**Hand-over after the visit to the regional education authority**

The authority buys for its technical schools by open tender. It wants a small two-legged humanoid robot, delivered as a kit, which pupils build, program and repair in robotics lessons. We should plan for 500 a year. Price decides between offers that comply, but toys are ruled out, so this is a mid-priced product.

What they need:

- Fifteen driven axes across head, arms and legs. From stored motions it must walk, squat, wave and kick a light ball.
- 20 g carried in each hand with the arm stretched out.
- It is stored standing, arms hanging, in lockers that take 260 mm of height, 150 mm of width and 100 mm of depth.
- At most 650 g with its battery, so that a pupil can catch it with one hand.
- 0.4 hours of running from a 6 V pack, at 12 W on average. Lithium cells are banned in the classrooms. The pack is charged outside the robot and changed without tools.
- One switch that cuts every drive.
- It will fall over on the bench every day, from standing, and must carry on. Any drive or damaged piece must be replaceable by itself with hand tools.
- Dry classrooms, 10 to 35 °C.

It must work with the schools' USB Mini-B leads and with our stock gamepad receiver, 44 x 29 x 10 mm with six wires, whose top must stay clear of metal.

Our own shop has milling, turning, laser cutting, a press brake, 3D printing, a small press and electronics assembly. Regular suppliers cover castings, extrusions, plastic and rubber mouldings, springs, gears, foam, circuit boards, plating and anodising.

## Design

## What the tender loads it with

I budget 575 g, or 5.64 N, which one leg carries in each step. In a sideways fall the centre of mass drops about 70 mm: 0.575 x 9.81 x 0.07 = 0.39 J. Stopped over 2 mm, that is about 200 N on a shoulder on average, and a springy stop peaks at twice that. Both distances are estimates.

## Where fifteen drives go

| Question | Option | Outcome |
|---|---|---|
| Leg | Three pitch and two roll drives in series | Ten drives in the legs and one in the head leave two an arm: no elbows |
| | **Two pitch drives with parallelograms, two roll drives** | Eight in the legs, six in the arms, one in the head; the sole keeps the hip's pitch |
| Link length | 47 mm, using the full 260 mm of height | 5.64 N x 47 mm x sin 33° = 0.144 N m: too much |
| | **34 mm** | 0.104 N m |
| Cells | Five AA, 14.5 mm each | 72.5 mm wide, in a 62 mm torso |
| | **Five AAA NiMH, 10.8 mm each** | 54 mm wide |
| Structure | Moulded brackets | Some thirty tools for 500 robots a year |
| | **Laser-cut, bent sheet** | No moulds, only simple jigs; a bent piece is replaced singly |

All drives are one bought micro servo, 11.8 x 22.8 x 24 mm, with 0.22 N m at stall. I allow half of that, 0.11 N m, for continuous duty. One type means one spare.

## Keeping the sole level without an ankle pitch drive

Thigh and shank are each a parallelogram between a two-servo block and the knee. The rear pivots lie 22 mm behind the front ones, and 7 mm lower in the thigh or higher in the shank. The effective distance between the links is 22 cos θ + 7 sin θ: 22 mm on a straight leg and 8.9 mm at the full 85° squat. With level pivots it would be 1.9 mm there.

No drive can correct the sole's pitch, so the three eyes that close each parallelogram are reamed to 4.8 mm for a 4.73 mm bush. Three eyes in two parallelograms, each with 0.035 mm to one side, give 0.21 / 22 = 0.55° on straight legs and 0.21 / 8.9 = 1.4° at 85°. Bushes at the low end of their ±0.04 mm make it 0.86° and 2.1°. Other eyes are cut to 5.0 mm and absorb the scatter of the bends.

The hip roll axes are 38 mm apart. On parallel legs that leaves 4.9 mm between the screw tips of the facing thigh horns.

## Holding a servo that has no lugs

The head is a bare servo that stands on its horn. On the other fourteen the boss stands through a keyhole in a sheet, and screws clamp the case. In a leg block, two screws of about 50 N press the roll servo on the pitch servo, and that on its seats. With 5.8 mm of lever the cases stay seated to 100 x 5.8 = 0.58 N m, against 0.22 N m at stall. Small metal shoes spread the screws' force.

Each shoulder servo is drawn against the torso's side by two long screws and a 2 mm retainer, which also backs it in a fall.

A yoke with a horn at one cheek and a bush at the other carries each roll joint. One pattern, in left and right hand, serves shoulder, hip and foot.

## What each axis asks of its servo

| Axis | Need, N m | Case |
|---|---|---|
| Head | friction only | vertical axis |
| Shoulder pitch | 0.040 | arm level, 20 g in the hand |
| Shoulder roll | 0.037 | 20 g at 117 mm = 0.023, the rest is the arm |
| Elbow | 0.017 | 20 g at 73 mm, plus the hand |
| Hip roll | 0.107 | one leg: 475 g at 23 mm |
| Thigh, shank | 0.104 | one leg, 33° bent |
| Thigh, shank | 0.096 | both legs, 85° squat |
| Ankle roll | 0.066 | one leg, weight over the sole's middle, 11.8 mm beside the axis; 0.11 is reached at 19.5 mm |

The arms have ample reserve. The legs have almost none on one foot: reckoned with the robot's whole weight, the thigh exceeds 0.11 N m past 35° of bend. Stored motions therefore lean the torso over the standing hip, and keep the stance on one foot short.

## Materials and processes

| Pieces | Material | Process, and what it asks |
|---|---|---|
| Torso frame, partition, back plate, pelvis tray, chest cover, guard, yokes, leg blocks, knees, link bridges, arm plates and bridges, hands | Aluminium 5052-H32, 1 mm | Laser and brake; 1 mm inside radius |
| Neck, shoulder and block side plates, drive and idler links | Same | Laser, flat |
| Pelvis plate and shoulder retainers; soles | Same, 2 mm; 1.5 mm | Laser, flat; thicker for threads |
| Rear links | Aluminium 6061-T6, 1 mm | Laser and two shallow bends of 3 mm radius; hard, as nothing braces them |
| Pivot and knee bushes, 28 a robot | Acetal | Moulded; the tool parts under the flange, so the journal has no seam |
| Clamp shoes, 20 a robot | Aluminium 5052-H32 | Blanked on a plain die |
| Servo and battery pads | Foam | Die-cut |
| Controller board | FR4 | Four layers |

All aluminium is tumbled, which takes the edges off for pupils' hands. The sheet pieces are then anodised.

Servos with horns, battery, receiver, speaker, switch, connectors, acetal spacers, clinch parts and screws are bought.

## Power and leads

12 W at 6 V is 2 A. Using 80 % of a 1 Ah pack gives 0.8 / 2 = 0.4 h. A resettable fuse in the pack holds 3.5 A, and the board has one of 5 A. The rocker switch sits in the backpack with its rocker 2.9 mm below the guard's back, so a fall does not land on it.

The 52 x 48 mm board has thirty servo channels. Each servo has its own three-core lead. An arm's leads have about 115 mm between their ties, of which 90 is used; an ankle's has 240, of which 210 is used.

The receiver is taped inside the guard and stands 9 mm out of its open top.

## Building and opening it

1. Centre all servos.
2. Clamp the shoulder servos into the torso frame, then fit partition, back plate, pelvis with hip yokes, head and board.
3. Build four leg blocks, join them in pairs at the knees, add the feet and hang the legs.
4. Fit shoulders and arms.
5. Plug in the leads with the backpack lying behind the robot, then screw it on.
6. Put in the battery and close the chest with two thumb screws.

A servo comes out by screws and its plug; the leads' cable ties are cut and renewed.

## Check against the tender

- Fifteen axes: met.
- Size: met, 233 mm high of 260, 127 mm over the hands of 150, 83 mm from toes to backpack of 100.
- Mass: met by calculation, about 575 g of 650: some 350 g of bought parts, 190 g of sheet metal, and 35 g of mouldings, shoes, foam, bare board and leads. The board's small components come on top, well within the 75 g left.
- 20 g a hand: met on both feet, with 0.040 N m at most in the arm against 0.11. On one foot the legs have no reserve for it; whether it must walk loaded is to be asked of the authority. The hands do not grip, so the load is tied to their holes.
- Walking, squatting, waving, kicking: to be tested. There is no gyro, and the stored one-leg stances bend past 35°, so they exceed the continuous torque for moments: at 41° the thigh needs 0.126 N m against 0.11. Before release they must be straightened to under 35°, or the servo's heating over a step worked out.
- 0.4 h at 12 W from 6 V: just reached by calculation, with no reserve for aged cells, so not proven. The supplier's discharge curve at 2 A and 10 °C must give more than the assumed 80 %, or the pack must grow.
- No lithium, battery change without tools: met, with NiMH cells behind two thumb screws; the pack is charged outside. The cover stays on the speaker's lead, and each pack needs its own foam mats.
- One switch for all drives: met, as it breaks the supply ahead of the servo rail; the robot then goes limp.
- Daily falls: not met yet. At 200 N the shoulder yoke's web yields in spite of its stiffening plate, so it may take a set, and nothing yet proves that it does not fold. Only 0.8 mm is free between the plate and the servo's boss, so a thicker plate must go between horn and yoke instead, where the web rests on it. At 2 mm it sets each arm 4.8 mm further out, which makes 137 mm over the hands in a locker of 150 mm; that it keeps the web from yielding at the peak of 400 N has to be worked out, and then tested in falls.
- Replacement with hand tools: met if spares come with their clinch parts and bushes pressed in. M2 threads in 1 mm sheet strip at about 165 N, so a driver set to 0.04 N m is needed.
- Dry classrooms: suits the unsealed servos; heat at 35 °C is to be tested.
- Receiver: met, its top stands 9 mm clear of the guard. Mini-B: not in the model yet, as the program shows only the socket's holes; the socket and a lead's plug must be drawn, to prove the room left for them under the switch.
- Mid price: not costed; that must be done before the offer.

The battery's small plug is good for about 3 A while peaks reach 6 A for moments, and the pack's fuse holds 3.5 A, so a jammed robot can overheat it in a pupil's hand. Plug and socket must become an XT30 pair, good for 15 A like the one on the board; its room behind the battery has to be checked, and the charger needs the same connector.

Weak spots that stay open: a hand can strike a leg, so the stored motions must be checked for it and the firmware must limit the pupils' own; and the logic supply's hold through a voltage dip must be measured on the first board.

Open points, not yet in the model that follows:

- Thicker shoulder plate, between horn and yoke: holds up the release.
- Larger battery connector: holds up the release.
- Mini-B socket, with a lead's plug in it: holds up the release.
- One-leg stances under 35° of bend, or the servo's heating worked out: holds up the release.

design.py (build123d, millimetres) builds the pieces and their assembly, and ends with product, the parts list, where each made piece names the folder of its shop programs. Its other words: bodies: what moves as one, the first standing still; joins: how the copies of a body hold; joints: a tree, each at 0 in the pose drawn; loops: pins that close a linkage; cables: drawn only; order: each copy with the way it comes from, and how far; show: about six seconds of the product at work; yearly: how many are made in a year; spec: the ratings, loads, sizes and flows of such a product; drives: what moves each axis; tools: tool points with their payload; balances: it walks, flies, swims or balances; tolerances: datums, sizes and fits that matter, by piece. Part 1 of 3:

FILE: design.py
"""A 15-axis biped kit of bent aluminium sheet, with parallel-link legs. It faces -y; its left is +x."""

from collections import defaultdict
from functools import cache
from itertools import accumulate
from math import acos, asin, atan, cos, degrees, radians, sin, tan

from build123d import *


# ---------------------------------------------------------------- sizes

# Sheet, and its holes
T, BEND_R = 1.0, 1.0
SETBACK = BEND_R + T                    # from the outer corner of a square bend to the flat
TAPPED, CLEAR, BEND_HOLE = 2.0, 2.2, 1.6
PLAY = 0.1
NEST = 0.25                             # a side, between two bent channels that go into each other
CLINCH_HOLE, STANDOFF_HOLE = 4.2, 3.2   # for self-clinching nuts M2.5 and standoffs M2

# Servo: shoulder at z = 0, output up, the long side along +y
SERVO_W, SERVO_L, SERVO_H = 11.8, 22.8, 24.0
SERVO_END = SERVO_W / 2                 # output axis to the near end
SERVO_SHIFT = SERVO_L / 2 - SERVO_END   # output axis to the middle of the case
SERVO_SEAMS = (-6.0, -18.5)
SERVO_RIB = (-1.0, 1.8, 0.3)            # across each end: upper edge, width, height
BOSS_D, BOSS_H, NOSE_W, NOSE_L = 10.4, 3.5, 6.0, 7.5
SPLINE_D, SPLINE_ROOT, SPLINE_TEETH = 4.8, 4.3, 20
SERVO_PAD, POCKET = (8.0, 8.0, 1.5), SERVO_H + 1.0  # foam under the case takes up the bends' scatter, and keeps screw tips off it
FOAM_R = 2.0                            # corners of the pads
CORE, LEAD_EXIT = 1.1, 3.0              # one core of a lead; where it leaves the near end, from the bottom
LEAD_ROOM = 3 * CORE + 0.5

# Clamp: a screw in a tapped tab presses a shoe on the case, and the case on its seats. It is turned in until it touches, and then
# a third of a turn, about 50 N. Its travel of 1.5 takes up the scatter of bends and cases
SHOE, SHOE_R, SHOE_GAP = (14.0, 5.0), 1.0, 0.75
CLAMP_FACE = SERVO_END + T + SHOE_GAP   # middle of the case to the tab
CLAMP_IN, CLAMP_TAB = 3.0, 5.5          # from the tab's wall to the screw, and to the tab's end

# Horn, in the servo's coordinates
HORN_D, HORN_T, HUB_D, HUB_Z = 20.0, 1.8, 6.8, 3.8
HORN_FACE = 8.1
HORN_BACK = HORN_FACE - HORN_T
SPLINE_TOP, HORN_SEAT = 6.2, 7.0
HORN_CIRCLE, HORN_PHASE, HORN_PILOT, HORN_CLEAR = 5.5, 22.5, 1.3, 1.8
HORN_EYE = 8.0                          # radius of a sheet's end that carries a horn
HORN_HEADS_D = 15.0                     # room for the heads of its screws

# Pivot: spacer, bush and screw
SPACER_D, SPACER_BORE, SPACER_H = 9.0, 4.0, 2.0
BUSH_HOLE, FLANGE_D, FLANGE_T, BUSH_RECESS = 5.0, 7.0, 1.2, 0.4
# The three eyes that close a parallelogram keep the sole level, and are reamed. The others stay as cut, and take up the bends' scatter
REAMED_EYE, EYE_PLAY = 4.8, 0.07
BUSH_D, BUSH_TOLERANCE = REAMED_EYE - EYE_PLAY, 0.04
BUSH_BORE = 2.05                        # centres the bush on its screw
SPIGOT_D = SPACER_BORE + 0.08           # pressed into the spacer, so that both stay in their eye
JOURNAL = T + 2 * PLAY
BUSH_SEAT = JOURNAL + FLANGE_T - BUSH_RECESS
PIVOT_GAP = SPACER_H + PLAY
EYE = 4.5                               # radius of a link's end
HEAD_D, HEAD_H = 3.5, 0.9               # low-head M2 screws
TIP = 0.5                               # how far a screw stands through its tapped sheet
SHEET_SCREW, BUSH_SCREW, PIVOT_SCREW = (grip + T + TIP for grip in (T, BUSH_SEAT, BUSH_SEAT + SPACER_H))

# Yoke: the same piece at shoulder, hip and foot
SPAN = PIVOT_GAP + T + POCKET + HORN_FACE
CHEEK = SPAN / 2                        # middle to a cheek's inner face
CASE_FRONT = -CHEEK + PIVOT_GAP + T     # the wall under a roll servo's bottom
CASE_REAR = CASE_FRONT + POCKET         # the servo's shoulder
YOKE_H, YOKE_W, YOKE_OFFSET, YOKE_EYE, YOKE_SHOULDER = 16.5, 20.0, 6.0, 5.0, 6.5
YOKE_RELIEF = 2.5                       # in the web, for the hip block at 60 degrees
YOKE_SCREWS = [(x, y) for x in (-5.0, 5.0) for y in (-13.5, 13.5)]

# Block of two crossed servos, as it lies in the left hip: the roll servo on z = 0, the idler side toward +x
BLOCK = POCKET / 2
DROP = SERVO_W + T                      # roll axis to pitch axis: two shoes lie between the cases
CASE_X, CASE_Y = (T + TIP) / 2, (CASE_FRONT + CASE_REAR - T - TIP) / 2  # middles of the roll and the pitch servo, clear of the screws' tips
PITCH_Y = CASE_Y - SERVO_SHIFT
ROLL_WAY = {"hip": 1, "ankle": -1}      # from the roll axis along its case
ROLL_X = {joint: CASE_X - way * SERVO_SHIFT for joint, way in ROLL_WAY.items()}
# Two clamps press the roll servo on the pitch servo, and that on the bottom tab and its keyhole's edge, 5.8 to either side of the
# 100 N: the cases stay seated to 0.58 N m, and stall at 0.22
BLOCK_CLAMPS = [(CASE_X, CASE_FRONT + CLAMP_IN), (CASE_X, CASE_REAR - CLAMP_IN)]
BLOCK_SHOES = [(CASE_X, y) for y in (-11.0, 4.5)]
ROLL_FLOAT = 0.3                        # the roll servo's keyhole leaves its height to the stack
TOP_TAB, BOTTOM_SEAT = (-7.5, 6.5), (-8.0, 7.0)  # along x, along y
TAB_ROOT, BLOCK_TOP, BLOCK_LOW, BLOCK_TAB = CLAMP_FACE + T - SETBACK, 6.0, -6.5, 6.0
SIDE_SCREW_Y, SIDE_SCREW_Z = (CASE_FRONT + 3.8, CASE_REAR - 3.8), (4.0, -4.0)  # the hip's roll lead passes between the front two
LEAD_NOTCH = CASE_REAR - SERVO_H + LEAD_EXIT - 1.0  # front edge of its way through the bracket's tab and the side plate
BACK_SCREWS = [(8.0, -9.5), (8.0, -14.0)]
RING = 7.5                              # radius of the sheet round a servo's boss

# Leg
LINK, KNEE, REAR = 34.0, 14.0, 22.0
IDLER_X, DRIVE_X = BLOCK + T + PIVOT_GAP, -(BLOCK + HORN_BACK - T)  # inner faces of the links
LEG_X, LEG = (IDLER_X + DRIVE_X) / 2, (IDLER_X - DRIVE_X) / 2
LINK_FRONT, LINK_BACK = -9.0, -3.0
BRIDGE_Z, BRIDGE_H, BRIDGE_PITCH, BRIDGE_SCREW_Y = -23.0, 18.0, 12.5, -6.0
BRIDGE_SCREWS = [(BRIDGE_SCREW_Y, BRIDGE_Z + k * BRIDGE_PITCH / 2) for k in (-1, 1)]
WINDOW = (20.0, 10.5)
KNEE_X, KNEE_FRONT, KNEE_H = LEG - PIVOT_GAP, -6.0, 13.0
REAR_LINK_W, JOGGLE_Z, JOGGLE_R = 6.5, (-9.0, -25.0), 3.0
REAR_LINK_X = -(BLOCK + T + PIVOT_GAP + T / 2)
JOGGLE = LEG_X - KNEE_X + T + PLAY + T / 2 - REAR_LINK_X
SOLE_X, SOLE_Y, SOLE_CUT = (-12.0, 35.5), (-38.5, 35.0), 10.5
HEEL_BOW, HEEL_R = 1.5, 120.0           # the heel's edge is bowed
SOLE_T = T + TIP                        # the screws end inside it

# Arm
ARM, ARM_BRIDGE_H = 44.0, 17.5
ARM_CLAMPS = [(CASE_REAR - CLAMP_IN, z) for z in (-13.5, 13.5)]  # in the rear plate's flange; each case stays seated to 0.33 N m
ARM_TIE = (-9.1, CASE_REAR - 2.8)       # the cable tie that holds both leads to that flange
ARM_SCREWS = [(1.9, z) for z in (-6.5, 6.5)]
ARM_REAR_SCREWS = [(1.9, z) for z in (-3.5, 3.5)]  # their tips lie between the two servos
HAND_X, HAND_BEND, HAND_W = 10.5, (-16.0, -39.0), 36.6
PALM, FINGERS = (-58.5, 19.5), (-38.5, 10.0, 8.0)  # holes: place, diameter, spread
SHOULDER_PLATE = (16.0, 14.5)           # half length, height of its crest

# Torso: the origin lies between the hip roll axes
HIP_X, SHOULDER_Y, SHOULDER_Z = 19.0, -1.5, 59.5
SIDE = 31.0                             # inner face of the sides: room for the retainers between the shoulder servos
INNER, OUTER = SIDE - NEST, SIDE + 2 * T + NEST  # outer faces of the channels in the frame, and of those over it
TOP = 74.0                              # outer face of the top
FRAME_Y, FRAME_LOW, TOP_FRONT = (-22.5, 14.0), 21.5, -9.5
PELVIS_T = 2.0
FLOOR = YOKE_H + PELVIS_T
TRAY_SCREWS = [(y, 24.5) for y in (-20.5, -13.0, 0.0)]
SHOULDER_MID, SHOULDER_TOP = SHOULDER_Z - SERVO_SHIFT, SHOULDER_Z + SERVO_END  # middle and top of a shoulder servo's case
# Two long screws draw a retainer on each shoulder servo's bottom, and the case on the side wall
RETAINER, RETAINER_T, RETAINER_X = (SERVO_W - 2 * PLAY, 33.0), 2.0, SIDE - SERVO_H
RETAINER_SCREWS, RETAINER_SCREW = [(SHOULDER_Y + k * 3.0, SHOULDER_MID - k * 13.6) for k in (-1, 1)], 28.0
PARTITION_Y = SHOULDER_Y - SERVO_END - PLAY - T
PARTITION_SCREWS = [(-4.8, z) for z in (34.5, 39.7)]
BACK_Y = SHOULDER_Y + SERVO_END + PLAY
BACK_PLATE_SCREWS = [(10.0, z) for z in (29.5, 62.0)]
HARNESS_TIE = (BACK_Y - 1.6, 50.0)
GUARD_SCREWS = [(18.0, 29.5), (18.0, 38.0), (23.0, 60.0)]  # round the shoulder, where a driver reaches them
TOP_SCREWS = [(x, 10.5) for x in (-24.5, 24.5)]
NECK_SCREWS = [(x, SHOULDER_Y + y) for x in (-24.5, 24.5) for y in (-5.0, 5.0)]
NECK_PLATE, NECK_R = (56.0, 16.0), 11.0
CHEST_Y, CHEST_LOW, CHEST_CREASE, CHEST_SLANT = -28.0, 21.5, 61.5, 20.0
CHEST_STOP = FRAME_Y[0] - 1             # the chest's lip butts the tray's rims here
CHEST_FLANGE, THUMB = (27.0, 47.5), (-15.5, 32.0)
THUMB_D, THUMB_L, THUMB_HOLE = 2.5, 4.0, 3.5
SPEAKER_Z, SPEAKER = 53.0, (40.0, 16.0, 3.0)
GUARD_Y, GUARD_Z = 44.0, (22.0, 70.0)
TIE_AT, TIE_R = (25.0, 66.5), 3.6       # the cable tie that holds an arm's leads to the guard's edge
SMALL_TIE_R, TIE_T = 2.8, 0.7
RECEIVER, RECEIVER_Z = (44.0, 10.0, 29.0), 50.0
SWITCH_Z, SWITCH_HOLE, SWITCH_POLES = 38.0, (19.2, 12.9), 7.0
SWITCH_Y = GUARD_Y - 8.0                # the rocker ends 2.9 under the guard's back, which takes a fall
CELLS, CELL_D, CELL_L, CELL_WAIST = 5, 10.8, 47.0, 9.0  # AAA cells with their straps, under the sleeve
BATTERY_Y = PARTITION_Y - CELL_D / 2    # the chest's pad presses the pack against the partition
LINER, PAD, MAT = (10.0, 32.0, 5.0), (50.0, 14.0, 10.0), (20.0, 7.0, 3.0)
BATTERY_Z = FLOOR + T + MAT[2]          # the pack stands on two mats
PELVIS_SCREWS = [(x, y) for x in (-14.5, 14.5) for y in (PARTITION_Y, -PARTITION_Y)]

# Controller board: parts toward the rear
BOARD, BOARD_R, BOARD_T, BOARD_Z, STANDOFF = (52.0, 48.0), 2.0, 1.6, 45.0, 4.0
BOARD_HOLES = [(x, y) for x in (-23.3, 23.3) for y in (-21.3, 21.3)]
PITCH, CHANNELS, HEADER_X = 2.54, 15, 19.5
HEADER_H, PLUG_H, PIN, PIN_H, GRIP = 2.5, 14.0, 0.64, 6.0, 0.04
# Connectors: middle, columns, rows, pitch, drill
CONNECTORS = {
    "left servos": ((-HEADER_X, 0.0), 3, CHANNELS, PITCH, 1.0),
    "right servos": ((HEADER_X, 0.0), 3, CHANNELS, PITCH, 1.0),
    "speaker": ((-13.6, 21.9), 2, 1, 1.5, 0.7),
    "harness": ((-5.1, 20.5), 2, 1, 5.0, 1.8),
    "receiver": ((8.1, 20.5), 6, 1, 2.0, 0.75),
    "switch": ((0.0, 11.0), 2, 1, 3.96, 1.7),
    "bus": ((11.0, -21.0), 4, 1, PITCH, 1.0),
}
USB_AT, USB_LEGS = (0.0, -20.3), 7.3     # upright USB Mini-B socket
USB_PINS = [(USB_AT[0] + 0.8 * (2 - k), USB_AT[1] + (-1) ** k * 1.75 / 2) for k in range(5)]
CRIMP, JST_PIN_H = 1.7, 3.5
POWER_CORE = 1.5                        # 0.5 mm2 in PVC
INLINE, INLINE_DEPTH = (10.4, 4.0, 18.0), 8.0
# Depth, socket's height, height with the plug, width beyond the pins
JST_ZH, JST_PH, JST_VH, XT30 = (3.5, 4.5, 5.6, 3.0), (4.5, 6.0, 8.0, 3.9), (8.5, 9.4, 16.5, 3.9), (5.2, 9.5, 16.5, 5.2)
XT30_FLOOR, XT30_PIN, XT30_PIN_H = 3.5, 2.0, 8.5

HEAD_TURN = 22
LEG_SPLAY, THIGH, SHANK = {1: 28, -1: 12}, {1: 7, -1: 34}, {1: -4, -1: 27}
ARM_FORWARD, ARM_OUT, ELBOW_IN = {1: -15, -1: 33}, {1: 38, -1: 43}, {1: 50, -1: 85}

X, Y, Z = Vector(1, 0, 0), Vector(0, 1, 0), Vector(0, 0, 1)


# ---------------------------------------------------------------- sheet-metal features

def at_x(x):
    """Sketch plane (y, z) of a wall from x to x + T."""
    return Plane.YZ.offset(x)


def at_y(y):
    """Sketch plane (x, z) of a wall from y to y + T."""
    return Plane.XZ.offset(-y - T)


def at_z(z):
    """Sketch plane (x, y) of a wall from z to z + T."""
    return Plane.XY.offset(z)


def outline(*nodes):
    """A face, anticlockwise through corners (x, y), rounded corners (x, y, r) and round ends ((x, y), r)."""
    eyes = [(Vector(n[0]), n[1]) if isinstance(n[0], tuple) else (Vector(n[:2]), 0) for n in nodes]
    sides, arcs = [], []
    for (a, ra), (b, rb) in zip(eyes, eyes[1:] + eyes[:1]):
        out = (b - a).normalized().rotate(Axis.Z, -degrees(acos((ra - rb) / (b - a).length)))
        sides.append([a + out * ra, b + out * rb])
    ways = [(b - a).normalized() for a, b in sides]
    for k, node in enumerate(nodes):
        if len(node) == 3:
            back = node[2] * tan(radians(ways[k - 1].get_angle(ways[k])) / 2)
            sides[k - 1][1] -= ways[k - 1] * back
            sides[k][0] += ways[k] * back
        if (sides[k][0] - sides[k - 1][1]).length > 1e-6:
            arcs.append(Edge.make_tangent_arc(sides[k - 1][1], ways[k - 1], sides[k][0]))
    return Face(Wire(arcs + [Edge.make_line(a, b) for a, b in sides if (b - a).length > 1e-6]))


def both_sides(*nodes):
    """An outline that is symmetric in its first coordinate, from the nodes of its right half, bottom to top."""
    left = [((-n[0][0], n[0][1]), n[1]) if isinstance(n[0], tuple) else (-n[0], *n[1:]) for n in reversed(nodes)]
    return outline(*nodes, *[n for n in left if n not in nodes])


def holes(d, *points):
    with Locations(*points):
        Circle(d / 2, mode=Mode.SUBTRACT)


def notch(x0, y0, x1, y1, r=0.0):
    add(outline(*[(x, y, r) for x, y in ((x0, y0), (x1, y0), (x1, y1), (x0, y1))]), mode=Mode.SUBTRACT)


def round_horn(angles):
    return [(HORN_CIRCLE * cos(radians(a)), HORN_CIRCLE * sin(radians(a))) for a in angles]


HORN_SCREWS = round_horn((HORN_PHASE, 180 - HORN_PHASE, 180 + HORN_PHASE, -HORN_PHASE))


def horn_holes(x=0.0, y=0.0):
    """The hole for a horn's hub, and eight for its screws."""
    holes(HUB_D + 2 * PLAY, (x, y))
    holes(HORN_CLEAR, *[(x + u, y + v) for u, v in round_horn(HORN_PHASE + 45 * k for k in range(8))])


def keyhole(x, y, toward, free=0.0):
    """The opening for a servo's boss. Set off by its play, it is a seat on which the boss is pressed; free widens it to both sides."""
    with Locations(Pos(x, y) * Rot(0, 0, toward)):
        if free:
            SlotCenterToCenter(2 * free, BOSS_D + 2 * PLAY, rotation=90, mode=Mode.SUBTRACT)
        else:
            Circle(BOSS_D / 2 + PLAY, mode=Mode.SUBTRACT)
        with Locations((NOSE_L / 2, 0)):
            SlotCenterToCenter(NOSE_L, NOSE_W + 2 * (PLAY + free), mode=Mode.SUBTRACT)


def bend(corner, a, b, *spans, marks=()):
    """A bend whose legs run from the outer corner along a and b. Spans and marks (holes or slots on the bend line) lie along its axis."""
    half, middle = radians(a.get_angle(b)) / 2, (a + b).normalized()
    along = Vector(*map(abs, a.cross(b).normalized()))
    centre = Vector(corner) + middle * (SETBACK / sin(half))
    rays = [(Vector(corner) + leg * (SETBACK / tan(half)) - centre).normalized() for leg in (a, b)]
    arcs = [Edge.make_three_point_arc(centre + rays[0] * r, centre - middle * r, centre + rays[1] * r) for r in (BEND_R, SETBACK)]
    section = Face(Wire(arcs + [Edge.make_line(centre + ray * BEND_R, centre + ray * SETBACK) for ray in rays]))
    for start, end in spans:
        extrude(Pos(along * start) * section, end - start, dir=along)
    for mark in marks:
        start, end = mark if isinstance(mark, tuple) else (mark, mark)
        inside, depth = Plane(centre + along * start - middle * 0.4, x_dir=along, z_dir=-middle), SETBACK - 0.2
        radii = [flare * BEND_HOLE / 2 for flare in (0.65, 1.25)]  # bending opens it on the outside
        if start == end:
            add(Solid.make_cone(*radii, depth, inside), mode=Mode.SUBTRACT)
        else:
            mouths = [inside.offset(z) * outline(((0, 0), r), ((end - start, 0), r)).outer_wire() for z, r in zip((0, depth), radii)]
            add(Solid.make_loft(mouths, ruled=True), mode=Mode.SUBTRACT)


def mirrored(left):
    with BuildPart() as part:
        add(left)
        mirror(about=Plane.YZ, mode=Mode.REPLACE)
    return part.part


# ---------------------------------------------------------------- yoke, foot and leg

@cache
def make_yoke_left():
    """Roll axis along y; bush in the front cheek, horn on the rear one."""
    x0, x1, root = YOKE_OFFSET - YOKE_W / 2, YOKE_OFFSET + YOKE_W / 2, SETBACK - YOKE_H
    with BuildPart() as part:
        with BuildSketch(at_z(-YOKE_H)):
            with Locations((YOKE_OFFSET, 0)):
                Rectangle(YOKE_W, SPAN - 2 * BEND_R)
            notch(x0 - 2, CASE_FRONT - T, x0 + YOKE_RELIEF, CASE_REAR + 2 * T, 1)
            horn_holes(YOKE_OFFSET)
            holes(CLEAR, *[(YOKE_OFFSET + x, y) for x, y in YOKE_SCREWS])
        extrude(amount=T)
        with BuildSketch(at_y(-CHEEK - T)):
            add(outline((x0, root), (x1, root), (x1, YOKE_SHOULDER - YOKE_H, 2), ((0, 0), YOKE_EYE)))
            holes(BUSH_HOLE, (0, 0))
        extrude(amount=T)
        with BuildSketch(at_y(CHEEK)):
            add(outline((x0, root), (x1, root), (x1, YOKE_SHOULDER - YOKE_H, 2), ((0, 0), HORN_EYE)))
            horn_holes()
        extrude(amount=T)
        for s in (-1, 1):
            bend((0, s * (CHEEK + T), -YOKE_H), Y * -s, Z, (x0, x1), marks=(x0 + 3, x1 - 3))
    return part.part


def make_yoke_right():
    return mirrored(make_yoke_left())


def make_sole():
    """The ankle roll axis lies over x = 0."""
    (x0, x1), (y0, y1) = SOLE_X, SOLE_Y
    with BuildPart() as part:
        with BuildSketch(at_z(-SOLE_T / 2)):
            add(outline((x0 + SOLE_CUT, y0, 4), (x1 - SOLE_CUT, y0, 4), (x1, y0 + SOLE_CUT, 4), (x1, y1 - HEEL_BOW, 4), ((x0 + x1) / 2, y1 + HEEL_BOW, HEEL_R),
                        (x0, y1 - HEEL_BOW, 4), (x0, y0 + SOLE_CUT, 4)))
            holes(TAPPED, *[(YOKE_OFFSET + x, y) for x, y in YOKE_SCREWS])
        extrude(amount=SOLE_T)
    return part.part


@cache
def make_block_bracket_left():
    """Bears on the bottoms of both servos, and carries both idler pivots. Its bottom tab is the seat of the stack, and its top tab holds a clamp screw."""
    front, rear, outer = CASE_FRONT - T, CASE_REAR, BLOCK + T
    x0, x1, y0, y1 = SETBACK - BLOCK, outer - SETBACK, front + SETBACK, rear - SETBACK
    top, bottom = CLAMP_FACE + T, -(DROP + SERVO_END + T)
    corner, rear_tab = (-11.0, 0.5), (-16.5, -7.0)
    with BuildPart() as part:
        with BuildSketch(at_y(front)):
            add(outline((x0, BLOCK_LOW), (4.5, BLOCK_LOW, 2), (x1 - 1.5, corner[0]), (x1, corner[0]), (x1, corner[1]), (TOP_TAB[1], TAB_ROOT), (TOP_TAB[0], TAB_ROOT), (x0, BLOCK_TOP)))
            holes(TAPPED, *[(x, 0) for x in ROLL_X.values()])
        extrude(amount=T)
        with BuildSketch(at_x(BLOCK)):
            add(outline((y0, corner[1]), (y0, -15.0, 2), (y0 + 3, bottom + SETBACK, 2), (y1, bottom + SETBACK), (y1, rear_tab[1]), (-7.5, rear_tab[1], 2), (LEAD_NOTCH, -LEAD_ROOM / 2, 1), (y0 + 1, corner[1], 0.5)))
            holes(TAPPED, (PITCH_Y, -DROP), (PITCH_Y + 2 * SERVO_SHIFT, -DROP))
        extrude(amount=T)
        with BuildSketch(at_x(-BLOCK)):
            add(outline((y0, BLOCK_LOW), (front + T + BLOCK_TAB, BLOCK_LOW, 1.5), (front + T + BLOCK_TAB, BLOCK_TOP, 1.5), (y0, BLOCK_TOP)))
            notch(LEAD_NOTCH, -LEAD_ROOM / 2, 0, LEAD_ROOM / 2, 0.5)
            holes(TAPPED, *[(SIDE_SCREW_Y[0], z) for z in SIDE_SCREW_Z])
        extrude(amount=T)
        with BuildSketch(at_y(rear - T)):
            add(outline((x1 - BLOCK_TAB, rear_tab[0], 1.5), (x1, rear_tab[0]), (x1, rear_tab[1]), (x1 - BLOCK_TAB, rear_tab[1], 1.5)))
            holes(TAPPED, *BACK_SCREWS)
        extrude(amount=T)
        with BuildSketch(at_z(top - T)):
            add(outline((TOP_TAB[0], y0), (TOP_TAB[1], y0), (TOP_TAB[1], CASE_FRONT + CLAMP_TAB, 1), (TOP_TAB[0], CASE_FRONT + CLAMP_TAB, 1)))
            holes(TAPPED, BLOCK_CLAMPS[0])
        extrude(amount=T)
        with BuildSketch(at_z(bottom)):
            add(outline((x1 - 3.5, BOTTOM_SEAT[0], 1), (x1, BOTTOM_SEAT[0]), (x1, BOTTOM_SEAT[1]), (x1 - 3.5, BOTTOM_SEAT[1], 1)))
        extrude(amount=T)
        bend((outer, front, 0), -X, Y, corner, marks=(corner[0] + 2, corner[1] - 2))
        bend((-BLOCK, front, 0), X, Y, (BLOCK_LOW, BLOCK_TOP), marks=(BLOCK_LOW + 2, BLOCK_TOP - 2))
        bend((outer, rear, 0), -X, -Y, rear_tab, marks=(rear_tab[0] + 2, rear_tab[1] - 2))
        bend((0, front, top), Y, -Z, TOP_TAB, marks=(TOP_TAB[0] + 2, TOP_TAB[1] - 2))
        bend((outer, 0, bottom), -X, Z, BOTTOM_SEAT, marks=(BOTTOM_SEAT[0] + 2, BOTTOM_SEAT[0] + 7))
    return part.part


def make_block_bracket_right():
    return mirrored(make_block_bracket_left())


@cache
def block_back(joint):
    """Holds the roll servo's boss, and the rear clamp screw in its top tab"""
    x0, x1, y1, gap = SETBACK - BLOCK, BLOCK + T, CASE_REAR + T - SETBACK, 2.0
    spans = [(BLOCK_LOW, -gap), (gap, BLOCK_TOP)] if joint == "hip" else [(BLOCK_LOW, BLOCK_TOP)]
    tab = (x0 + 1, TOP_TAB[1]) if joint == "hip" else TOP_TAB  # it stiffens the rim over the keyhole
    with BuildPart() as part:
        with BuildSketch(at_y(CASE_REAR)):
            add(outline((x0, BLOCK_LOW), (x0 + 2, -RING - ROLL_FLOAT), (4.5, -RING - ROLL_FLOAT, 1), (4.5, -17.0, 2), (x1, -17.0, 2), (x1, BLOCK_TOP - 1.5, 1.5),
                        (tab[1], TAB_ROOT), (tab[0], TAB_ROOT), (x0, BLOCK_TOP)))
            keyhole(ROLL_X[joint], 0, 90 - 90 * ROLL_WAY[joint], ROLL_FLOAT)
            if joint == "hip":  # the boss lies at the bend, which is opened there
                notch(x0 - 1, -gap, x0 + 2, gap)
            holes(CLEAR, *BACK_SCREWS)
        extrude(amount=T)
        with BuildSketch(at_x(-BLOCK)):
            add(outline((CASE_REAR - BLOCK_TAB, BLOCK_LOW, 1.5), (y1, BLOCK_LOW), (y1, BLOCK_TOP), (CASE_REAR - BLOCK_TAB, BLOCK_TOP, 1.5)))
            holes(TAPPED, *[(SIDE_SCREW_Y[1], z) for z in SIDE_SCREW_Z])
        extrude(amount=T)
        with BuildSketch(at_z(CLAMP_FACE)):
            add(outline((tab[0], CASE_REAR - CLAMP_TAB, 1), (tab[1], CASE_REAR - CLAMP_TAB, 1), (tab[1], y1), (tab[0], y1)))
            holes(TAPPED, BLOCK_CLAMPS[1])
        extrude(amount=T)
        bend((-BLOCK, CASE_REAR + T, 0), X, -Y, *spans)
        bend((0, CASE_REAR + T, CLAMP_FACE + T), -Y, -Z, tab)
    return part.part


def make_hip_back_left():
    return block_back("hip")


def make_hip_back_right():
    return mirrored(block_back("hip"))


def make_ankle_back_left():
    return block_back("ankle")


def make_ankle_back_right():
    return mirrored(block_back("ankle"))


def make_block_side_plate():
    """Holds the pitch servo's boss, and reaches back to the rear link."""
    (y0, y1), ear, arch = SIDE_SCREW_Y, 2.2, -LEAD_ROOM / 2
    tail = (PITCH_Y + REAR, -DROP - KNEE / 2)
    with BuildPart() as part:
        with BuildSketch(at_x(-T / 2)):
            add(outline(((PITCH_Y, -DROP), RING), (5.0, -DROP - RING, 4), (tail, EYE), (y1 + ear, -DROP, 3), ((y1, SIDE_SCREW_Z[0]), ear),
                        (y1 - ear, arch, 3), (LEAD_NOTCH, arch, 0.5), (LEAD_NOTCH, SIDE_SCREW_Z[0] - ear, 0.5), ((y0, SIDE_SCREW_Z[0]), ear), (y0 - 3, 0, 4)))
            keyhole(PITCH_Y, PLAY - DROP, 0)
            holes(CLEAR, *[(y, z) for y in SIDE_SCREW_Y for z in SIDE_SCREW_Z])
            holes(TAPPED, tail)
        extrude(amount=T)
    return part.part


def make_drive_link():
    """Horn at the origin, knee pivot below it."""
    with BuildPart() as part:
        with BuildSketch(at_x(-T / 2)):
            add(outline(((0, 0), HORN_EYE), (LINK_FRONT, -14.0, 6), (LINK_FRONT, 1 - LINK, 2), ((0, -LINK), EYE), (LINK_BACK, 7.5 - LINK, 4), (LINK_BACK, -11.0, 4)))
            horn_holes()
            holes(REAMED_EYE, (0, -LINK))
            holes(CLEAR, *BRIDGE_SCREWS)
        extrude(amount=T)
    return part.part


def make_idler_link():
    with BuildPart() as part:
        with BuildSketch(at_x(-T / 2)):
            add(outline(((0, 0), EYE), (LINK_FRONT, -14.0, 6), (LINK_FRONT, 1 - LINK, 2), ((0, -LINK), EYE), (LINK_BACK, 7.5 - LINK, 4), (LINK_BACK, -15.0, 6)))
            holes(BUSH_HOLE, (0, 0), (0, -LINK))
            holes(CLEAR, *BRIDGE_SCREWS)
        extrude(amount=T)
    return part.part


def make_link_bridge():
    """Joins drive link and idler link into a channel."""
    front, z0, z1 = LINK_FRONT - T, BRIDGE_Z - BRIDGE_H / 2, BRIDGE_Z + BRIDGE_H / 2
    with BuildPart() as part:
        with BuildSketch(at_y(front)):
            with Locations((0, BRIDGE_Z)):
                Rectangle(2 * (LEG - SETBACK), BRIDGE_H)
                RectangleRounded(*WINDOW, 1, mode=Mode.SUBTRACT)
        extrude(amount=T)
        with BuildSketch(at_x(LEG - T), at_x(-LEG)):
            add(outline((front + SETBACK, z0), (LINK_BACK, z0, 3), (LINK_BACK, z1, 3), (front + SETBACK, z1)))
            holes(TAPPED, *BRIDGE_SCREWS)
        extrude(amount=T)
        for s in (-1, 1):
            bend((s * LEG, front, 0), X * -s, Y, (z0, z1), marks=[z for _, z in BRIDGE_SCREWS])
    return part.part


def make_rear_link():
    """Joggled from outside the side plate to inside the knee. Nothing braces it against a knock, so it is of hard sheet."""
    (z0, z1), t = JOGGLE_Z, T / 2
    skew = t * tan(atan(JOGGLE / (z0 - z1)) / 2)
    with BuildPart() as part:
        with BuildSketch(Plane.XZ):
            add(outline((-t, EYE + 1), (-t, z0 - skew, JOGGLE_R + T), (JOGGLE - t, z1 - skew, JOGGLE_R), (JOGGLE - t, -LINK - EYE), (JOGGLE + t, -LINK - EYE),
                        (JOGGLE + t, z1 + skew, JOGGLE_R + T), (t, z0 + skew, JOGGLE_R), (t, EYE + 1)))
        extrude(amount=EYE + 1, both=True)
        with BuildSketch(Plane.YZ):
            add(both_sides(((0, -LINK), REAR_LINK_W / 2), (REAR_LINK_W / 2, -6.0, 3), ((0, 0), EYE)))
            holes(REAMED_EYE, (0, 0))
            holes(TAPPED, (0, -LINK))
        extrude(amount=2 * JOGGLE, both=True, mode=Mode.INTERSECT)
    return part.part


def make_knee():
    """The origin lies between the thigh's and the shank's pivot."""
    root = KNEE_FRONT + SETBACK
    with BuildPart() as part:
        with BuildSketch(at_y(KNEE_FRONT)):
            Rectangle(2 * (KNEE_X - SETBACK), KNEE_H)
        extrude(amount=T)
        with BuildSketch(at_x(KNEE_X - T), at_x(-KNEE_X)):
            add(outline((root, KNEE_H / 2), (root, -KNEE_H / 2), ((0, -KNEE / 2), -root), (8.0, -EYE, 3), ((REAR, 0), EYE), (8.0, EYE, 3), ((0, KNEE / 2), -root)))
            holes(TAPPED, (0, KNEE / 2), (0, -KNEE / 2))
            holes(REAMED_EYE, (REAR, 0))
        extrude(amount=T)
        for s in (-1, 1):
            bend((s * KNEE_X, KNEE_FRONT, 0), X * -s, Y, (-KNEE_H / 2, KNEE_H / 2), marks=(-4.0, 4.0))
    return part.part


# ---------------------------------------------------------------- arm

def make_shoulder_plate():
    """Stiffens the shoulder yoke's web; its crest stands above the joint."""
    half, crest = SHOULDER_PLATE
    with BuildPart() as part:
        with BuildSketch(at_x(-T / 2)):
            add(both_sides((half, -YOKE_W / 2, 2), (half, 8.0, 2), (half - crest + 8.0, crest, 2)))
            holes(HORN_HEADS_D, (0, 0))
            holes(TAPPED, *[(y, z) for z, y in YOKE_SCREWS])
        extrude(amount=T)
    return part.part


def make_arm_front_plate():
    """The origin lies midway between shoulder roll and elbow; the flange is on the arm's inner side."""
    front, side, z1, slot = CASE_FRONT - T, SERVO_END + PLAY, 19.5, 11.5
    x0 = -side - T + SETBACK
    end = (side - x0) / 2
    with BuildPart() as part:
        with BuildSketch(at_y(front)):
            add(outline(((x0 + end, -ARM / 2), end), ((x0 + end, ARM / 2), end)))
            notch(SERVO_END - BEND_R, -ARM_BRIDGE_H / 2 - 0.5, side + 2, ARM_BRIDGE_H / 2 + 0.5, 0.5)
            notch(x0 - 4, -slot, -1.2, slot, 3.5)
            holes(TAPPED, (0, ARM / 2), (0, -ARM / 2), *ARM_SCREWS)
        extrude(amount=T)
        with BuildSketch(at_x(-side - T)):
            add(outline((front + SETBACK, -z1), (front + 6.5, -z1, 3), (front + 6.5, z1, 3), (front + SETBACK, z1)))
        extrude(amount=T)
        bend((-side - T, front, 0), X, Y, (-z1, -slot), (slot, z1), marks=(-15.5, 15.5))
    return part.part


def make_arm_rear_plate():
    """The clamp screws in its flange press both servos against the keyholes and the bridge; the cable tie goes through the slot in its bend."""
    waist, z1, rear = SERVO_END - BEND_R, ARM_BRIDGE_H / 2 + 0.5, CASE_REAR + T
    outer, end = -CLAMP_FACE - T, ARM_CLAMPS[1][1] + CLAMP_IN
    with BuildPart() as part:
        with BuildSketch(at_y(CASE_REAR)):
            add(outline(((0, -ARM / 2), RING), (waist, -z1), (waist, z1), ((0, ARM / 2), RING), (outer + SETBACK, end), (outer + SETBACK, -end)))
            keyhole(-PLAY, ARM / 2, -90)
            keyhole(-PLAY, -ARM / 2, 90)
            holes(TAPPED, *ARM_REAR_SCREWS)
        extrude(amount=T)
        with BuildSketch(at_x(outer)):
            add(outline((CASE_REAR - CLAMP_TAB, -end, 1), (rear - SETBACK, -end), (rear - SETBACK, end), (CASE_REAR - CLAMP_TAB, end, 1)))
            notch(rear - 9, -4, rear - 5.3, 4, 1)
            holes(TAPPED, *ARM_CLAMPS)
        extrude(amount=T)
        bend((outer, rear, 0), X, -Y, (-end, end), marks=(-7.0, (-1.2, 1.2), 7.0))
    return part.part


def make_arm_bridge():
    """Holds front and rear plate at the distance that squeezes the servos' pads; its web is the seat of both cases' far ends."""
    front, rear, z1, outer = CASE_FRONT - 2 * T, CASE_REAR + 2 * T, ARM_BRIDGE_H / 2, SERVO_END + T
    middle, x1 = (front + rear) / 2, outer - SETBACK
    with BuildPart() as part:
        with BuildSketch(at_x(SERVO_END)):
            with Locations((middle, 0)):
                Rectangle(rear - front - 2 * SETBACK, ARM_BRIDGE_H)
            holes(7.5, (middle - 6, 0), (middle + 6, 0))
        extrude(amount=T)
        for y, screws in ((front, ARM_SCREWS), (rear - T, ARM_REAR_SCREWS)):
            with BuildSketch(at_y(y)):
                add(outline((-0.5, -z1, 2), (x1, -z1), (x1, z1), (-0.5, z1, 2)))
                holes(CLEAR, *screws)
            extrude(amount=T)
        bend((outer, front, 0), -X, Y, (-z1, z1), marks=(-6.0, 6.0))
        bend((outer, rear, 0), -X, -Y, (-z1, z1), marks=(-6.0, 6.0))
    return part.part


@cache
def make_hand_left():
    """Elbow axis along y; the paddle hangs down on the outer side."""
    (top, low), flat, x1 = HAND_BEND, CHEEK - BEND_R, HAND_X - SETBACK
    with BuildPart() as part:
        with BuildSketch(at_x(HAND_X - T)):
            add(both_sides(((0, PALM[0]), HAND_W / 2), (HAND_W / 2, low - 1.2, 1), (flat - 0.6, low - 1.2, 0.5), (flat - 0.6, low, 0.5), (flat, low), (flat, top), (flat - 1.5, top), (0, top - 7.5, 26)))
            holes(PALM[1], (0, PALM[0]))
            holes(FINGERS[1], (-FINGERS[2], FINGERS[0]), (FINGERS[2], FINGERS[0]))
        extrude(amount=T)
        with BuildSketch(at_y(-CHEEK - T)):
            add(outline(((0, 0), EYE), (-3.0, -13.0, 12), (x1 - 4, low, 2), (x1, low), (x1, -11.0, 8)))
            holes(BUSH_HOLE, (0, 0))
        extrude(amount=T)
        with BuildSketch(at_y(CHEEK)):
            add(outline(((0, 0), HORN_EYE), (-3.0, -13.0, 12), (x1 - 4, low, 2), (x1, low), (x1, -11.0, 8)))
            horn_holes()
        extrude(amount=T)
        for s in (-1, 1):
            bend((HAND_X, s * (CHEEK + T), 0), -X, Y * -s, (low, top), marks=(low + 2.5, (low + 8, top - 8), top - 2.5))
    return part.part


def make_hand_right():
    return mirrored(make_hand_left())


# ---------------------------------------------------------------- torso

def make_torso_frame():
    """Top and both sides. The shoulder servos stand through the sides, whose ears reach into the guard and carry it."""
    (y0, y1), flat, root, tab = FRAME_Y, SIDE - BEND_R, TOP - SETBACK, -17.5
    with BuildPart() as part:
        with BuildSketch(at_z(TOP - T)):
            add(both_sides((flat, TOP_FRONT), (flat, y1)))
            holes(HORN_HEADS_D, (0, SHOULDER_Y))
            notch(-6, TOP_FRONT - 1, 6, SHOULDER_Y)
            holes(TAPPED, *NECK_SCREWS)
            holes(CLEAR, *TOP_SCREWS)
            add(outline((flat - 6, y0, 2), (flat, y0), (flat, tab), (flat - 6, tab, 2)))
            mirror(about=Plane.YZ)
        extrude(amount=T)
        with BuildSketch(at_x(SIDE), at_x(-SIDE - T)):
            add(outline((y0 - 1.5, FRAME_LOW, 2), (y1, FRAME_LOW, 2), (y1, root), (y0, root), (y0, 29.0, 2), (y0 - 1.5, 27.0, 2)))
            add(outline((y1, 26.5), (21.5, 26.5, 2), (27.0, 63.5, 3), (y1, 63.5)))
            for z, length in ((61.0, 12.5), (44.0, 12.5)):
                with Locations((-16.0, z)):
                    SlotOverall(length, 7.0, rotation=90, mode=Mode.SUBTRACT)
            add(outline((-1.8, 34.0, 0.5), (5.0, 34.0, 0.5), (-1.8, 39.5, 0.5)), mode=Mode.SUBTRACT)
            keyhole(SHOULDER_Y, SHOULDER_Z, -90)
            holes(CLEAR, *TRAY_SCREWS, *PARTITION_SCREWS, *BACK_PLATE_SCREWS, *RETAINER_SCREWS)
            holes(TAPPED, *GUARD_SCREWS)
            holes(CLINCH_HOLE, THUMB)
        extrude(amount=T)
        for s in (-1, 1):
            bend((s * (SIDE + T), 0, TOP), X * -s, -Z, (y0, tab), (TOP_FRONT, y1), marks=(-6.5, 3.5, 10.5))
    return part.part


HIP_SCREWS = [(s * (HIP_X - YOKE_OFFSET + x), y) for s in (1, -1) for x, y in YOKE_SCREWS]


def make_pelvis_tray():
    """The floor of the battery bay. The steps at the front of its rims are the chest's ledge and stop"""
    y0, y1, flat, root, top = CHEST_STOP - 2, 4.0, INNER - SETBACK, FLOOR + SETBACK, 27.5
    with BuildPart() as part:
        with BuildSketch(at_z(FLOOR)):
            add(both_sides((flat - 6, y0 + 4, 2), (flat - 2, y0, 1), (flat, y0), (flat, y1), (flat - 1.5, y1), (HIP_X + 3, CHEEK - 1, 2)))
            holes(CLEAR, *PELVIS_SCREWS)
        extrude(amount=T)
        with BuildSketch(at_x(INNER - T), at_x(-INNER)):
            add(outline((y0, root), (y1, root), (y1, top, 2), (CHEST_STOP, top, 2), (CHEST_STOP, CHEST_LOW), (y0, CHEST_LOW, 0.5)))
            holes(TAPPED, *TRAY_SCREWS)
        extrude(amount=T)
        for s in (-1, 1):
            bend((s * INNER, 0, FLOOR), X * -s, Z, (y0, y1))
    return part.part


def make_pelvis_plate():
    """Ties the two hip yokes together; their screws and the tray's end inside it"""
    with BuildPart() as part:
        with BuildSketch(at_z(YOKE_H)):
            RectangleRounded(2 * (HIP_X - YOKE_OFFSET - YOKE_RELIEF) + YOKE_W, 2 * (CHEEK - BEND_R), 2)
            holes(TAPPED, *HIP_SCREWS, *PELVIS_SCREWS)
        extrude(amount=PELVIS_T)
    return part.part


def make_partition():
    """The battery bay's rear wall, with an arch for the battery's connector. The shoulder servos lie behind it"""
    flat, root = INNER - SETBACK, PARTITION_Y + SETBACK
    side, arch = (31.5, 42.2), (21.0, 35.0)
    with BuildPart() as part:
        with BuildSketch(at_y(PARTITION_Y)):
            add(both_sides((arch[0], arch[1], 3), (arch[0], FLOOR + 2, 1), (flat - 2, FLOOR + 2, 1), (flat - 2, side[0] - 3, 1), (flat, side[0]), (flat, SHOULDER_TOP + T, 2)))
        extrude(amount=T)
        with BuildSketch(at_x(INNER - T), at_x(-INNER)):
            add(outline((root, side[0]), (root + 4.5, side[0], 1.5), (root + 4.5, side[1], 1.5), (root, side[1])))
            holes(TAPPED, *PARTITION_SCREWS)
        extrude(amount=T)
        for s in (-1, 1):
            bend((s * INNER, PARTITION_Y, 0), X * -s, Y, side)
    return part.part


def make_shoulder_retainer():
    """Bears on a shoulder servo's bottom, and takes a fall on that shoulder"""
    with BuildPart() as part:
        with BuildSketch(at_x(-RETAINER_T / 2)):
            RectangleRounded(*RETAINER, 1.5)
            holes(TAPPED, *[(y - SHOULDER_Y, z - SHOULDER_MID) for y, z in RETAINER_SCREWS])
        extrude(amount=RETAINER_T)
    return part.part


def make_back_plate():
    """Closes the torso behind the shoulder servos; carries the board and the harness's tie"""
    flat, root, top, end = INNER - SETBACK, BACK_Y + SETBACK, TOP - T - SETBACK, FRAME_Y[1] - 0.5
    side, tab = (26.5, 67.5), (20.5, 27.5)
    with BuildPart() as part:
        with BuildSketch(at_y(BACK_Y)):
            add(both_sides((flat, FLOOR + 2, 1), (flat, top - 1.5), (tab[1], top), (tab[0], top), (tab[0] - 3, top - 2, 1), (tab[0] - 3, SHOULDER_TOP - T, 1)))
            holes(STANDOFF_HOLE, *[(x, BOARD_Z + y) for x, y in BOARD_HOLES])
            with Locations((-2.1, HARNESS_TIE[1]), (2.1, HARNESS_TIE[1])):
                RectangleRounded(2.4, 3.0, 0.4, mode=Mode.SUBTRACT)
        extrude(amount=T)
        with BuildSketch(at_x(INNER - T), at_x(-INNER)):
            add(outline((root, side[0]), (end, side[0], 2), (end, side[1], 2), (root, side[1])))
            holes(TAPPED, *BACK_PLATE_SCREWS)
        extrude(amount=T)
        with BuildSketch(at_z(TOP - 2 * T)):
            add(outline((tab[0], root), (tab[1], root), (tab[1], end, 2), (tab[0], end, 2)))
            holes(TAPPED, TOP_SCREWS[1])
            mirror(about=Plane.YZ)
        extrude(amount=T)
        for s in (-1, 1):
            bend((s * INNER, BACK_Y, 0), X * -s, Y, side)
        bend((0, BACK_Y, TOP - T), Y, -Z, tab, (-tab[1], -tab[0]))
    return part.part


def make_neck_plate():
    with BuildPart() as part:
        with BuildSketch(at_z(TOP)):
            with Locations((0, SHOULDER_Y)):
                RectangleRounded(*NECK_PLATE, 2)
                Circle(NECK_R)
            horn_holes(0, SHOULDER_Y)
            holes(CLEAR, *NECK_SCREWS)
        extrude(amount=T)
    return part.part

def make_chest_cover():
    """Its tongue slides under the neck plate, and its lip onto the tray's ledges and up to their stops; two thumb screws hold its flanges."""
    top = TOP - PLAY
    flat, slant = OUTER - SETBACK, Z.rotate(Axis.X, -CHEST_SLANT)
    crease, rise = Vector(0, CHEST_Y, CHEST_CREASE), (top - CHEST_CREASE) / slant.Z
    ridge = crease + slant * rise
    back0, back1 = (SETBACK * tan(radians(a / 2)) for a in (CHEST_SLANT, 90 - CHEST_SLANT))
    strap, y0, y1, lip = (13.5, 20.5), ridge.Y + back1, TOP_FRONT - 0.3, flat - 4
    with BuildPart() as part:
        with BuildSketch(at_y(CHEST_Y)):
            add(both_sides((lip, CHEST_LOW + SETBACK), (flat, CHEST_FLANGE[0]), (flat, CHEST_CREASE - back0)))
            with BuildSketch(mode=Mode.PRIVATE) as grille:
                SlotOverall(32.5, 12.0)
                Circle(8.5, mode=Mode.SUBTRACT)
                fillet(grille.vertices().filter_by(lambda v: abs(v.X) < 8), 1.5)
                Circle(5.25)
            with Locations((0, SPEAKER_Z)):
                add(grille.sketch, mode=Mode.SUBTRACT)
            holes(1.5, *[(x, SPEAKER_Z + z) for x in (-15.7, 15.7) for z in (-5.7, 5.7)])
        extrude(amount=T)
        with BuildSketch(Plane(crease, x_dir=X, z_dir=X.cross(slant))):
            add(both_sides((flat, back0), (flat, rise - back1, 3)))
        extrude(amount=-T)
        with BuildSketch(at_z(top - T)):
            add(both_sides((0, -14.0, 22), (strap[0] - 3, -19.0, 2), (strap[0], -19.0, 1), (strap[0], y0), (strap[1], y0), (strap[1], y1 - 4, 3), (28.0, y1 - 4, 1.9), (28.0, y1, 1.9)))
            holes(1.5, (-26.0, y1 - 2), (26.0, y1 - 2))
        extrude(amount=T)
        with BuildSketch(at_x(OUTER - T), at_x(-OUTER)):
            add(outline((CHEST_Y + SETBACK, CHEST_FLANGE[0]), (THUMB, THUMB[1] - CHEST_FLANGE[0]), (CHEST_Y + 5, CHEST_FLANGE[1], 2), (CHEST_Y + SETBACK, CHEST_FLANGE[1])))
            holes(THUMB_HOLE, THUMB)
        extrude(amount=T)
        with BuildSketch(at_z(CHEST_LOW)):
            add(both_sides((lip, CHEST_Y + SETBACK), (INNER, CHEST_STOP - 2, 0.5), (INNER, CHEST_STOP, 0.3)))
        extrude(amount=T)
        bend((0, CHEST_Y, CHEST_LOW), Y, Z, (-lip, lip), marks=(-21.0, -7.0, 7.0, 21.0))
        bend(crease, -Z, slant, (-flat, flat))
        bend(ridge, -slant, Y, strap, (-strap[1], -strap[0]), marks=(-sum(strap) / 2, sum(strap) / 2))
        for s in (-1, 1):
            bend((s * OUTER, CHEST_Y, 0), X * -s, Y, CHEST_FLANGE, marks=(CHEST_FLANGE[0] + 3.5, CHEST_FLANGE[1] - 3.5))
        with BuildSketch(Plane(crease, x_dir=X, z_dir=X.cross(slant + Z))):
            with Locations((-11.0, 0.3), (11.0, 0.3)):
                SlotOverall(14.5, 3.0)
            with Locations((-24.0, 0), (24.0, 0)):
                Circle(0.9)
        extrude(amount=2 * T, both=True, mode=Mode.SUBTRACT)
    return part.part


def make_backpack_guard():
    """The switch sits on a tongue that is stepped in from the back; the USB plug goes in under it"""
    (z0, z1), front = GUARD_Z, FRAME_Y[1] + 0.5
    tongue, step = SWITCH_HOLE[0] / 2 + 3, SWITCH_Z + 9.5
    root, slit = step + SETBACK, 1.5
    with BuildPart() as part:
        with BuildSketch(at_y(GUARD_Y - T)):
            add(both_sides((tongue, root), (tongue, root + slit, slit / 2), (tongue + slit, root + slit, slit / 2), (tongue + slit, z0, 1),
                           (OUTER - SETBACK, z0), (OUTER - SETBACK, z1)))
        extrude(amount=T)
        with BuildSketch(at_z(step)):
            add(both_sides((tongue, SWITCH_Y - T + SETBACK), (tongue, GUARD_Y - SETBACK)))
        extrude(amount=T)
        with BuildSketch(at_y(SWITCH_Y - T)):
            add(both_sides((tongue, SWITCH_Z - 8.7, 2), (tongue, step + T - SETBACK)))
            with Locations((0, SWITCH_Z)):
                Rectangle(*SWITCH_HOLE, mode=Mode.SUBTRACT)
        extrude(amount=T)
        with BuildSketch(at_x(OUTER - T), at_x(-OUTER)):
            add(outline((front, z0 + 4.5, 2), (22.0, z0 + 4.5, 3), (28.0, z0, 3), (GUARD_Y - SETBACK, z0), (GUARD_Y - SETBACK, z1), (front, z1, 2)))
            holes(CLEAR, *GUARD_SCREWS)
            holes(3.0, TIE_AT)
        extrude(amount=T)
        bend((0, GUARD_Y, step), -Y, Z, (-tongue, tongue))
        bend((0, SWITCH_Y - T, step + T), Y, -Z, (-tongue, tongue))
        for s in (-1, 1):
            bend((s * OUTER, GUARD_Y, 0), X * -s, -Y, GUARD_Z, marks=(z0 + 6, z1 - 6))
    return part.part


def pad(size, r=FOAM_R):
    with BuildPart() as part:
        with BuildSketch():
            RectangleRounded(*size[:2], r)
        extrude(amount=size[2])
    return part.part


def make_clamp_shoe():
    """Spreads a clamp screw's force on the case"""
    return pad((*SHOE, T), SHOE_R)


def make_servo_pad():
    return pad(SERVO_PAD)


def make_battery_liner():
    return pad(LINER)


def make_battery_mat():
    """Above and below the pack"""
    return pad(MAT)


def make_battery_pad():
    return pad(PAD)


# ---------------------------------------------------------------- mouldings

def bush(*tip):
    """Its journal stands on z = 0; the tip runs from the bore to the journal's foot."""
    top = JOURNAL + FLANGE_T
    with BuildPart() as part:
        with BuildSketch(Plane.XZ):
            add(outline(*tip, (BUSH_D / 2 - 0.1, 0), (BUSH_D / 2, 0.1), (BUSH_D / 2, JOURNAL), (FLANGE_D / 2, JOURNAL), (FLANGE_D / 2 - 0.03, top, 0.3),
                        (HEAD_D / 2 + 0.2, top), (HEAD_D / 2 + 0.15, BUSH_SEAT), (BUSH_BORE / 2, BUSH_SEAT)))
        revolve(axis=Axis.Z)
    return part.part


def make_pivot_bush():
    """Its spigot goes through the spacer, down to the tapped sheet."""
    r, lead = SPIGOT_D / 2, 0.3
    return bush((BUSH_BORE / 2, -SPACER_H), (r - lead, -SPACER_H), (r, lead - SPACER_H), (r, 0))


def make_knee_bush():
    """For the rear links' pivots in the knee, which have no spacer."""
    return bush((BUSH_BORE / 2, 0))


# ---------------------------------------------------------------- board and its connectors

def pins(name):
    """Pin centres about the connector's middle, row by row."""
    _, columns, rows, pitch, _ = CONNECTORS[name]
    return [((c - (columns - 1) / 2) * pitch, ((rows - 1) / 2 - r) * pitch) for r in range(rows) for c in range(columns)]


def make_controller_board():
    with BuildPart() as part:
        with BuildSketch():
            RectangleRounded(*BOARD, BOARD_R)
            holes(CLEAR, *BOARD_HOLES)
            for name, ((x, y), *_, drill) in CONNECTORS.items():
                holes(drill, *[(x + u, y + v) for u, v in pins(name)])
            holes(0.7, *USB_PINS)
            holes(2.0, *[(USB_AT[0] + s * USB_LEGS / 2, USB_AT[1]) for s in (-1, 1)])
        extrude(amount=BOARD_T)
    return part.part


def add_pins(name, height):
    with BuildSketch(Plane.XY.offset(-3.0)) as sections:
        with Locations(*pins(name)):
            Rectangle(*[PIN * CONNECTORS[name][4]] * 2)
    extrude(sections.sketch, 3.0 + height)


def header(name):
    """Pin header, 2.54 pitch."""
    _, columns, rows, pitch, _ = CONNECTORS[name]
    with BuildPart() as part:
        Box(columns * pitch, rows * pitch, HEADER_H, align=(Align.CENTER, Align.CENTER, Align.MIN))
        add_pins(name, HEADER_H + PIN_H)
    return part.part


def make_three_way_plug():
    """JR-type servo plug, 2.54 pitch, with two bevels."""
    with BuildPart() as part:
        with BuildSketch():
            add(both_sides((3.9, -1.25), (3.9, 0.6), (3.25, 1.25)))
        extrude(amount=PLUG_H)
        with BuildSketch():
            with GridLocations(PITCH, 0, 3, 1):
                Rectangle(PIN - GRIP, PIN - GRIP)
        extrude(amount=PIN_H, mode=Mode.SUBTRACT)
        with BuildSketch(Plane.XY.offset(PIN_H)):  # room for the crimped cores
            SlotCenterToCenter(2 * PITCH, CRIMP)
        extrude(amount=PLUG_H - PIN_H, mode=Mode.SUBTRACT)
    return part.part


def make_battery_socket():
    """The plug's mate on the harness; the plug bottoms on z = 0."""
    width, thickness, length = INLINE
    with BuildPart() as part:
        with BuildSketch(Plane.XY.offset(INLINE_DEPTH)):
            Rectangle(width, thickness)
        extrude(amount=-length)
        with BuildSketch():
            add(both_sides((4.0, -1.35), (4.0, 0.65), (3.3, 1.35)))
            with GridLocations(PITCH, 0, 3, 1):
                Rectangle(PIN, PIN, mode=Mode.SUBTRACT)
        extrude(amount=PIN_H, mode=Mode.SUBTRACT)
        with BuildSketch(Plane.XY.offset(PIN_H)):
            add(both_sides((4.0, -1.35), (4.0, 0.65), (3.3, 1.35)))
        extrude(amount=INLINE_DEPTH - PIN_H, mode=Mode.SUBTRACT)
    return part.part


def socket_width(name, series):
    return (CONNECTORS[name][1] - 1) * CONNECTORS[name][3] + series[3]


def socket(name, series):
    """JST top-entry socket."""
    with BuildPart() as part:
        Box(socket_width(name, series), series[0], series[1], align=(Align.CENTER, Align.CENTER, Align.MIN))
        offset(amount=-0.5, openings=part.faces().sort_by(Axis.Z)[-1], kind=Kind.INTERSECTION)
        add_pins(name, JST_PIN_H)
    return part.part


def plug(name, series):
    """Its housing, which stands on the socket's floor."""
    with BuildPart() as part:
        with BuildSketch(Plane.XY.offset(0.5)):
            Rectangle(socket_width(name, series) - 1 + GRIP, series[0] - 1 + GRIP)
        extrude(amount=series[2] - 0.5)
        with BuildSketch(Plane.XY.offset(series[2])):
            Rectangle(socket_width(name, series), series[0])
        extrude(amount=-1)
        with Locations(*[(x, y, series[2]) for x, y in pins(name)]):
            Hole(0.3 * CONNECTORS[name][3])
    return part.part


def xt30_section(shrink=0.0):
    """Two bevels at the minus end key it."""
    x, y = socket_width("harness", XT30) / 2 - shrink, XT30[0] / 2 - shrink
    return outline((-x, 1.2 - y), (1.2 - x, -y), (x, -y), (x, y), (1.2 - x, y), (-x, y - 1.2))


def make_harness_socket():
    """XT30 with upright pins."""
    with BuildPart() as part:
        with BuildSketch():
            add(xt30_section())
        extrude(amount=XT30[1])
        with BuildSketch(Plane.XY.offset(XT30_FLOOR)):
            add(xt30_section(0.6))
        extrude(amount=XT30[1], mode=Mode.SUBTRACT)
        with Locations(*pins("harness")):
            Cylinder(XT30_PIN / 2, XT30_PIN_H, align=(Align.CENTER, Align.CENTER, Align.MIN))
            Cylinder(0.8, 3.0, align=(Align.CENTER, Align.CENTER, Align.MAX))
    return part.part


def make_harness_plug():
    """Its mate, with the cores soldered in."""
    with BuildPart() as part:
        with BuildSketch(Plane.XY.offset(XT30_FLOOR)):
            add(xt30_section(0.65))
        extrude(amount=XT30[1] - XT30_FLOOR)
        with BuildSketch(Plane.XY.offset(XT30[1])):
            add(xt30_section())
        extrude(amount=XT30[2] - XT30[1])
        with Locations(*[(x, y, XT30[2]) for x, y in pins("harness")]):
            Hole((XT30_PIN - GRIP) / 2)
    return part.part


def make_board_standoff():
    """Self-clinching, M2; z = 0 is the sheet's far face."""
    with BuildPart() as part:
        Cylinder(STANDOFF_HOLE / 2, STANDOFF, align=(Align.CENTER, Align.CENTER, Align.MIN))
        Hole(TAPPED / 2)
    return part.part


# ---------------------------------------------------------------- other bought parts

def cross_recess(top, size, depth):
    with BuildSketch(Plane.XY.offset(top)) as cross:
        Rectangle(size, size / 4)
        Rectangle(size / 4, size)
    extrude(cross.sketch, -depth, mode=Mode.SUBTRACT)


def spline(grow=0.0):
    return outline(*[(r * cos(a), r * sin(a)) for k in range(2 * SPLINE_TEETH)
                     for r, a in [((SPLINE_ROOT if k % 2 else SPLINE_D) / 2 + grow, radians(k * 180 / SPLINE_TEETH))]])


def make_horn():
    """The disc that comes with each servo."""
    with BuildPart() as part:
        with BuildSketch(Plane.XY.offset(HORN_BACK)):
            Circle(HORN_D / 2)
        extrude(amount=HORN_T, taper=1)
        with BuildSketch(Plane.XY.offset(HORN_BACK)):
            Circle(HUB_D / 2)
        extrude(amount=HUB_Z - HORN_BACK, taper=1)
        chamfer(part.edges().group_by(Axis.Z)[0], 0.3)
        with BuildSketch(Plane.XY.offset(HUB_Z)):
            add(spline(0.02))
        extrude(amount=SPLINE_TOP - HUB_Z, mode=Mode.SUBTRACT)
        with Locations((0, 0, HORN_FACE)):
            CounterBoreHole(CLEAR / 2, HEAD_D / 2 + 0.35, HORN_FACE - HORN_SEAT)
        with BuildSketch(Plane.XY.offset(HORN_BACK)):
            with Locations(*HORN_SCREWS):
                Circle(HORN_PILOT / 2)
            with Locations(*[(1.45 * x, 1.45 * y) for x, y in HORN_SCREWS]):  # spare holes
                Circle(0.5)
        extrude(amount=HORN_T, mode=Mode.SUBTRACT)
    return part.part


def make_pivot_spacer():
    with BuildPart() as part:
        Cylinder(SPACER_D / 2, SPACER_H, align=(Align.CENTER, Align.CENTER, Align.MIN))
        chamfer(part.edges().filter_by(GeomType.CIRCLE), 0.3)
        Hole(SPACER_BORE / 2)
    return part.part


def make_clinch_nut():
    """Self-clinching nut M2.5; its shank lies below z = 0"""
    with BuildPart() as part:
        Cylinder(6.3 / 2, 1.5, align=(Align.CENTER, Align.CENTER, Align.MIN))
        Cylinder(CLINCH_HOLE / 2, 0.9, align=(Align.CENTER, Align.CENTER, Align.MAX))
        Hole(THUMB_D / 2)
    return part.part
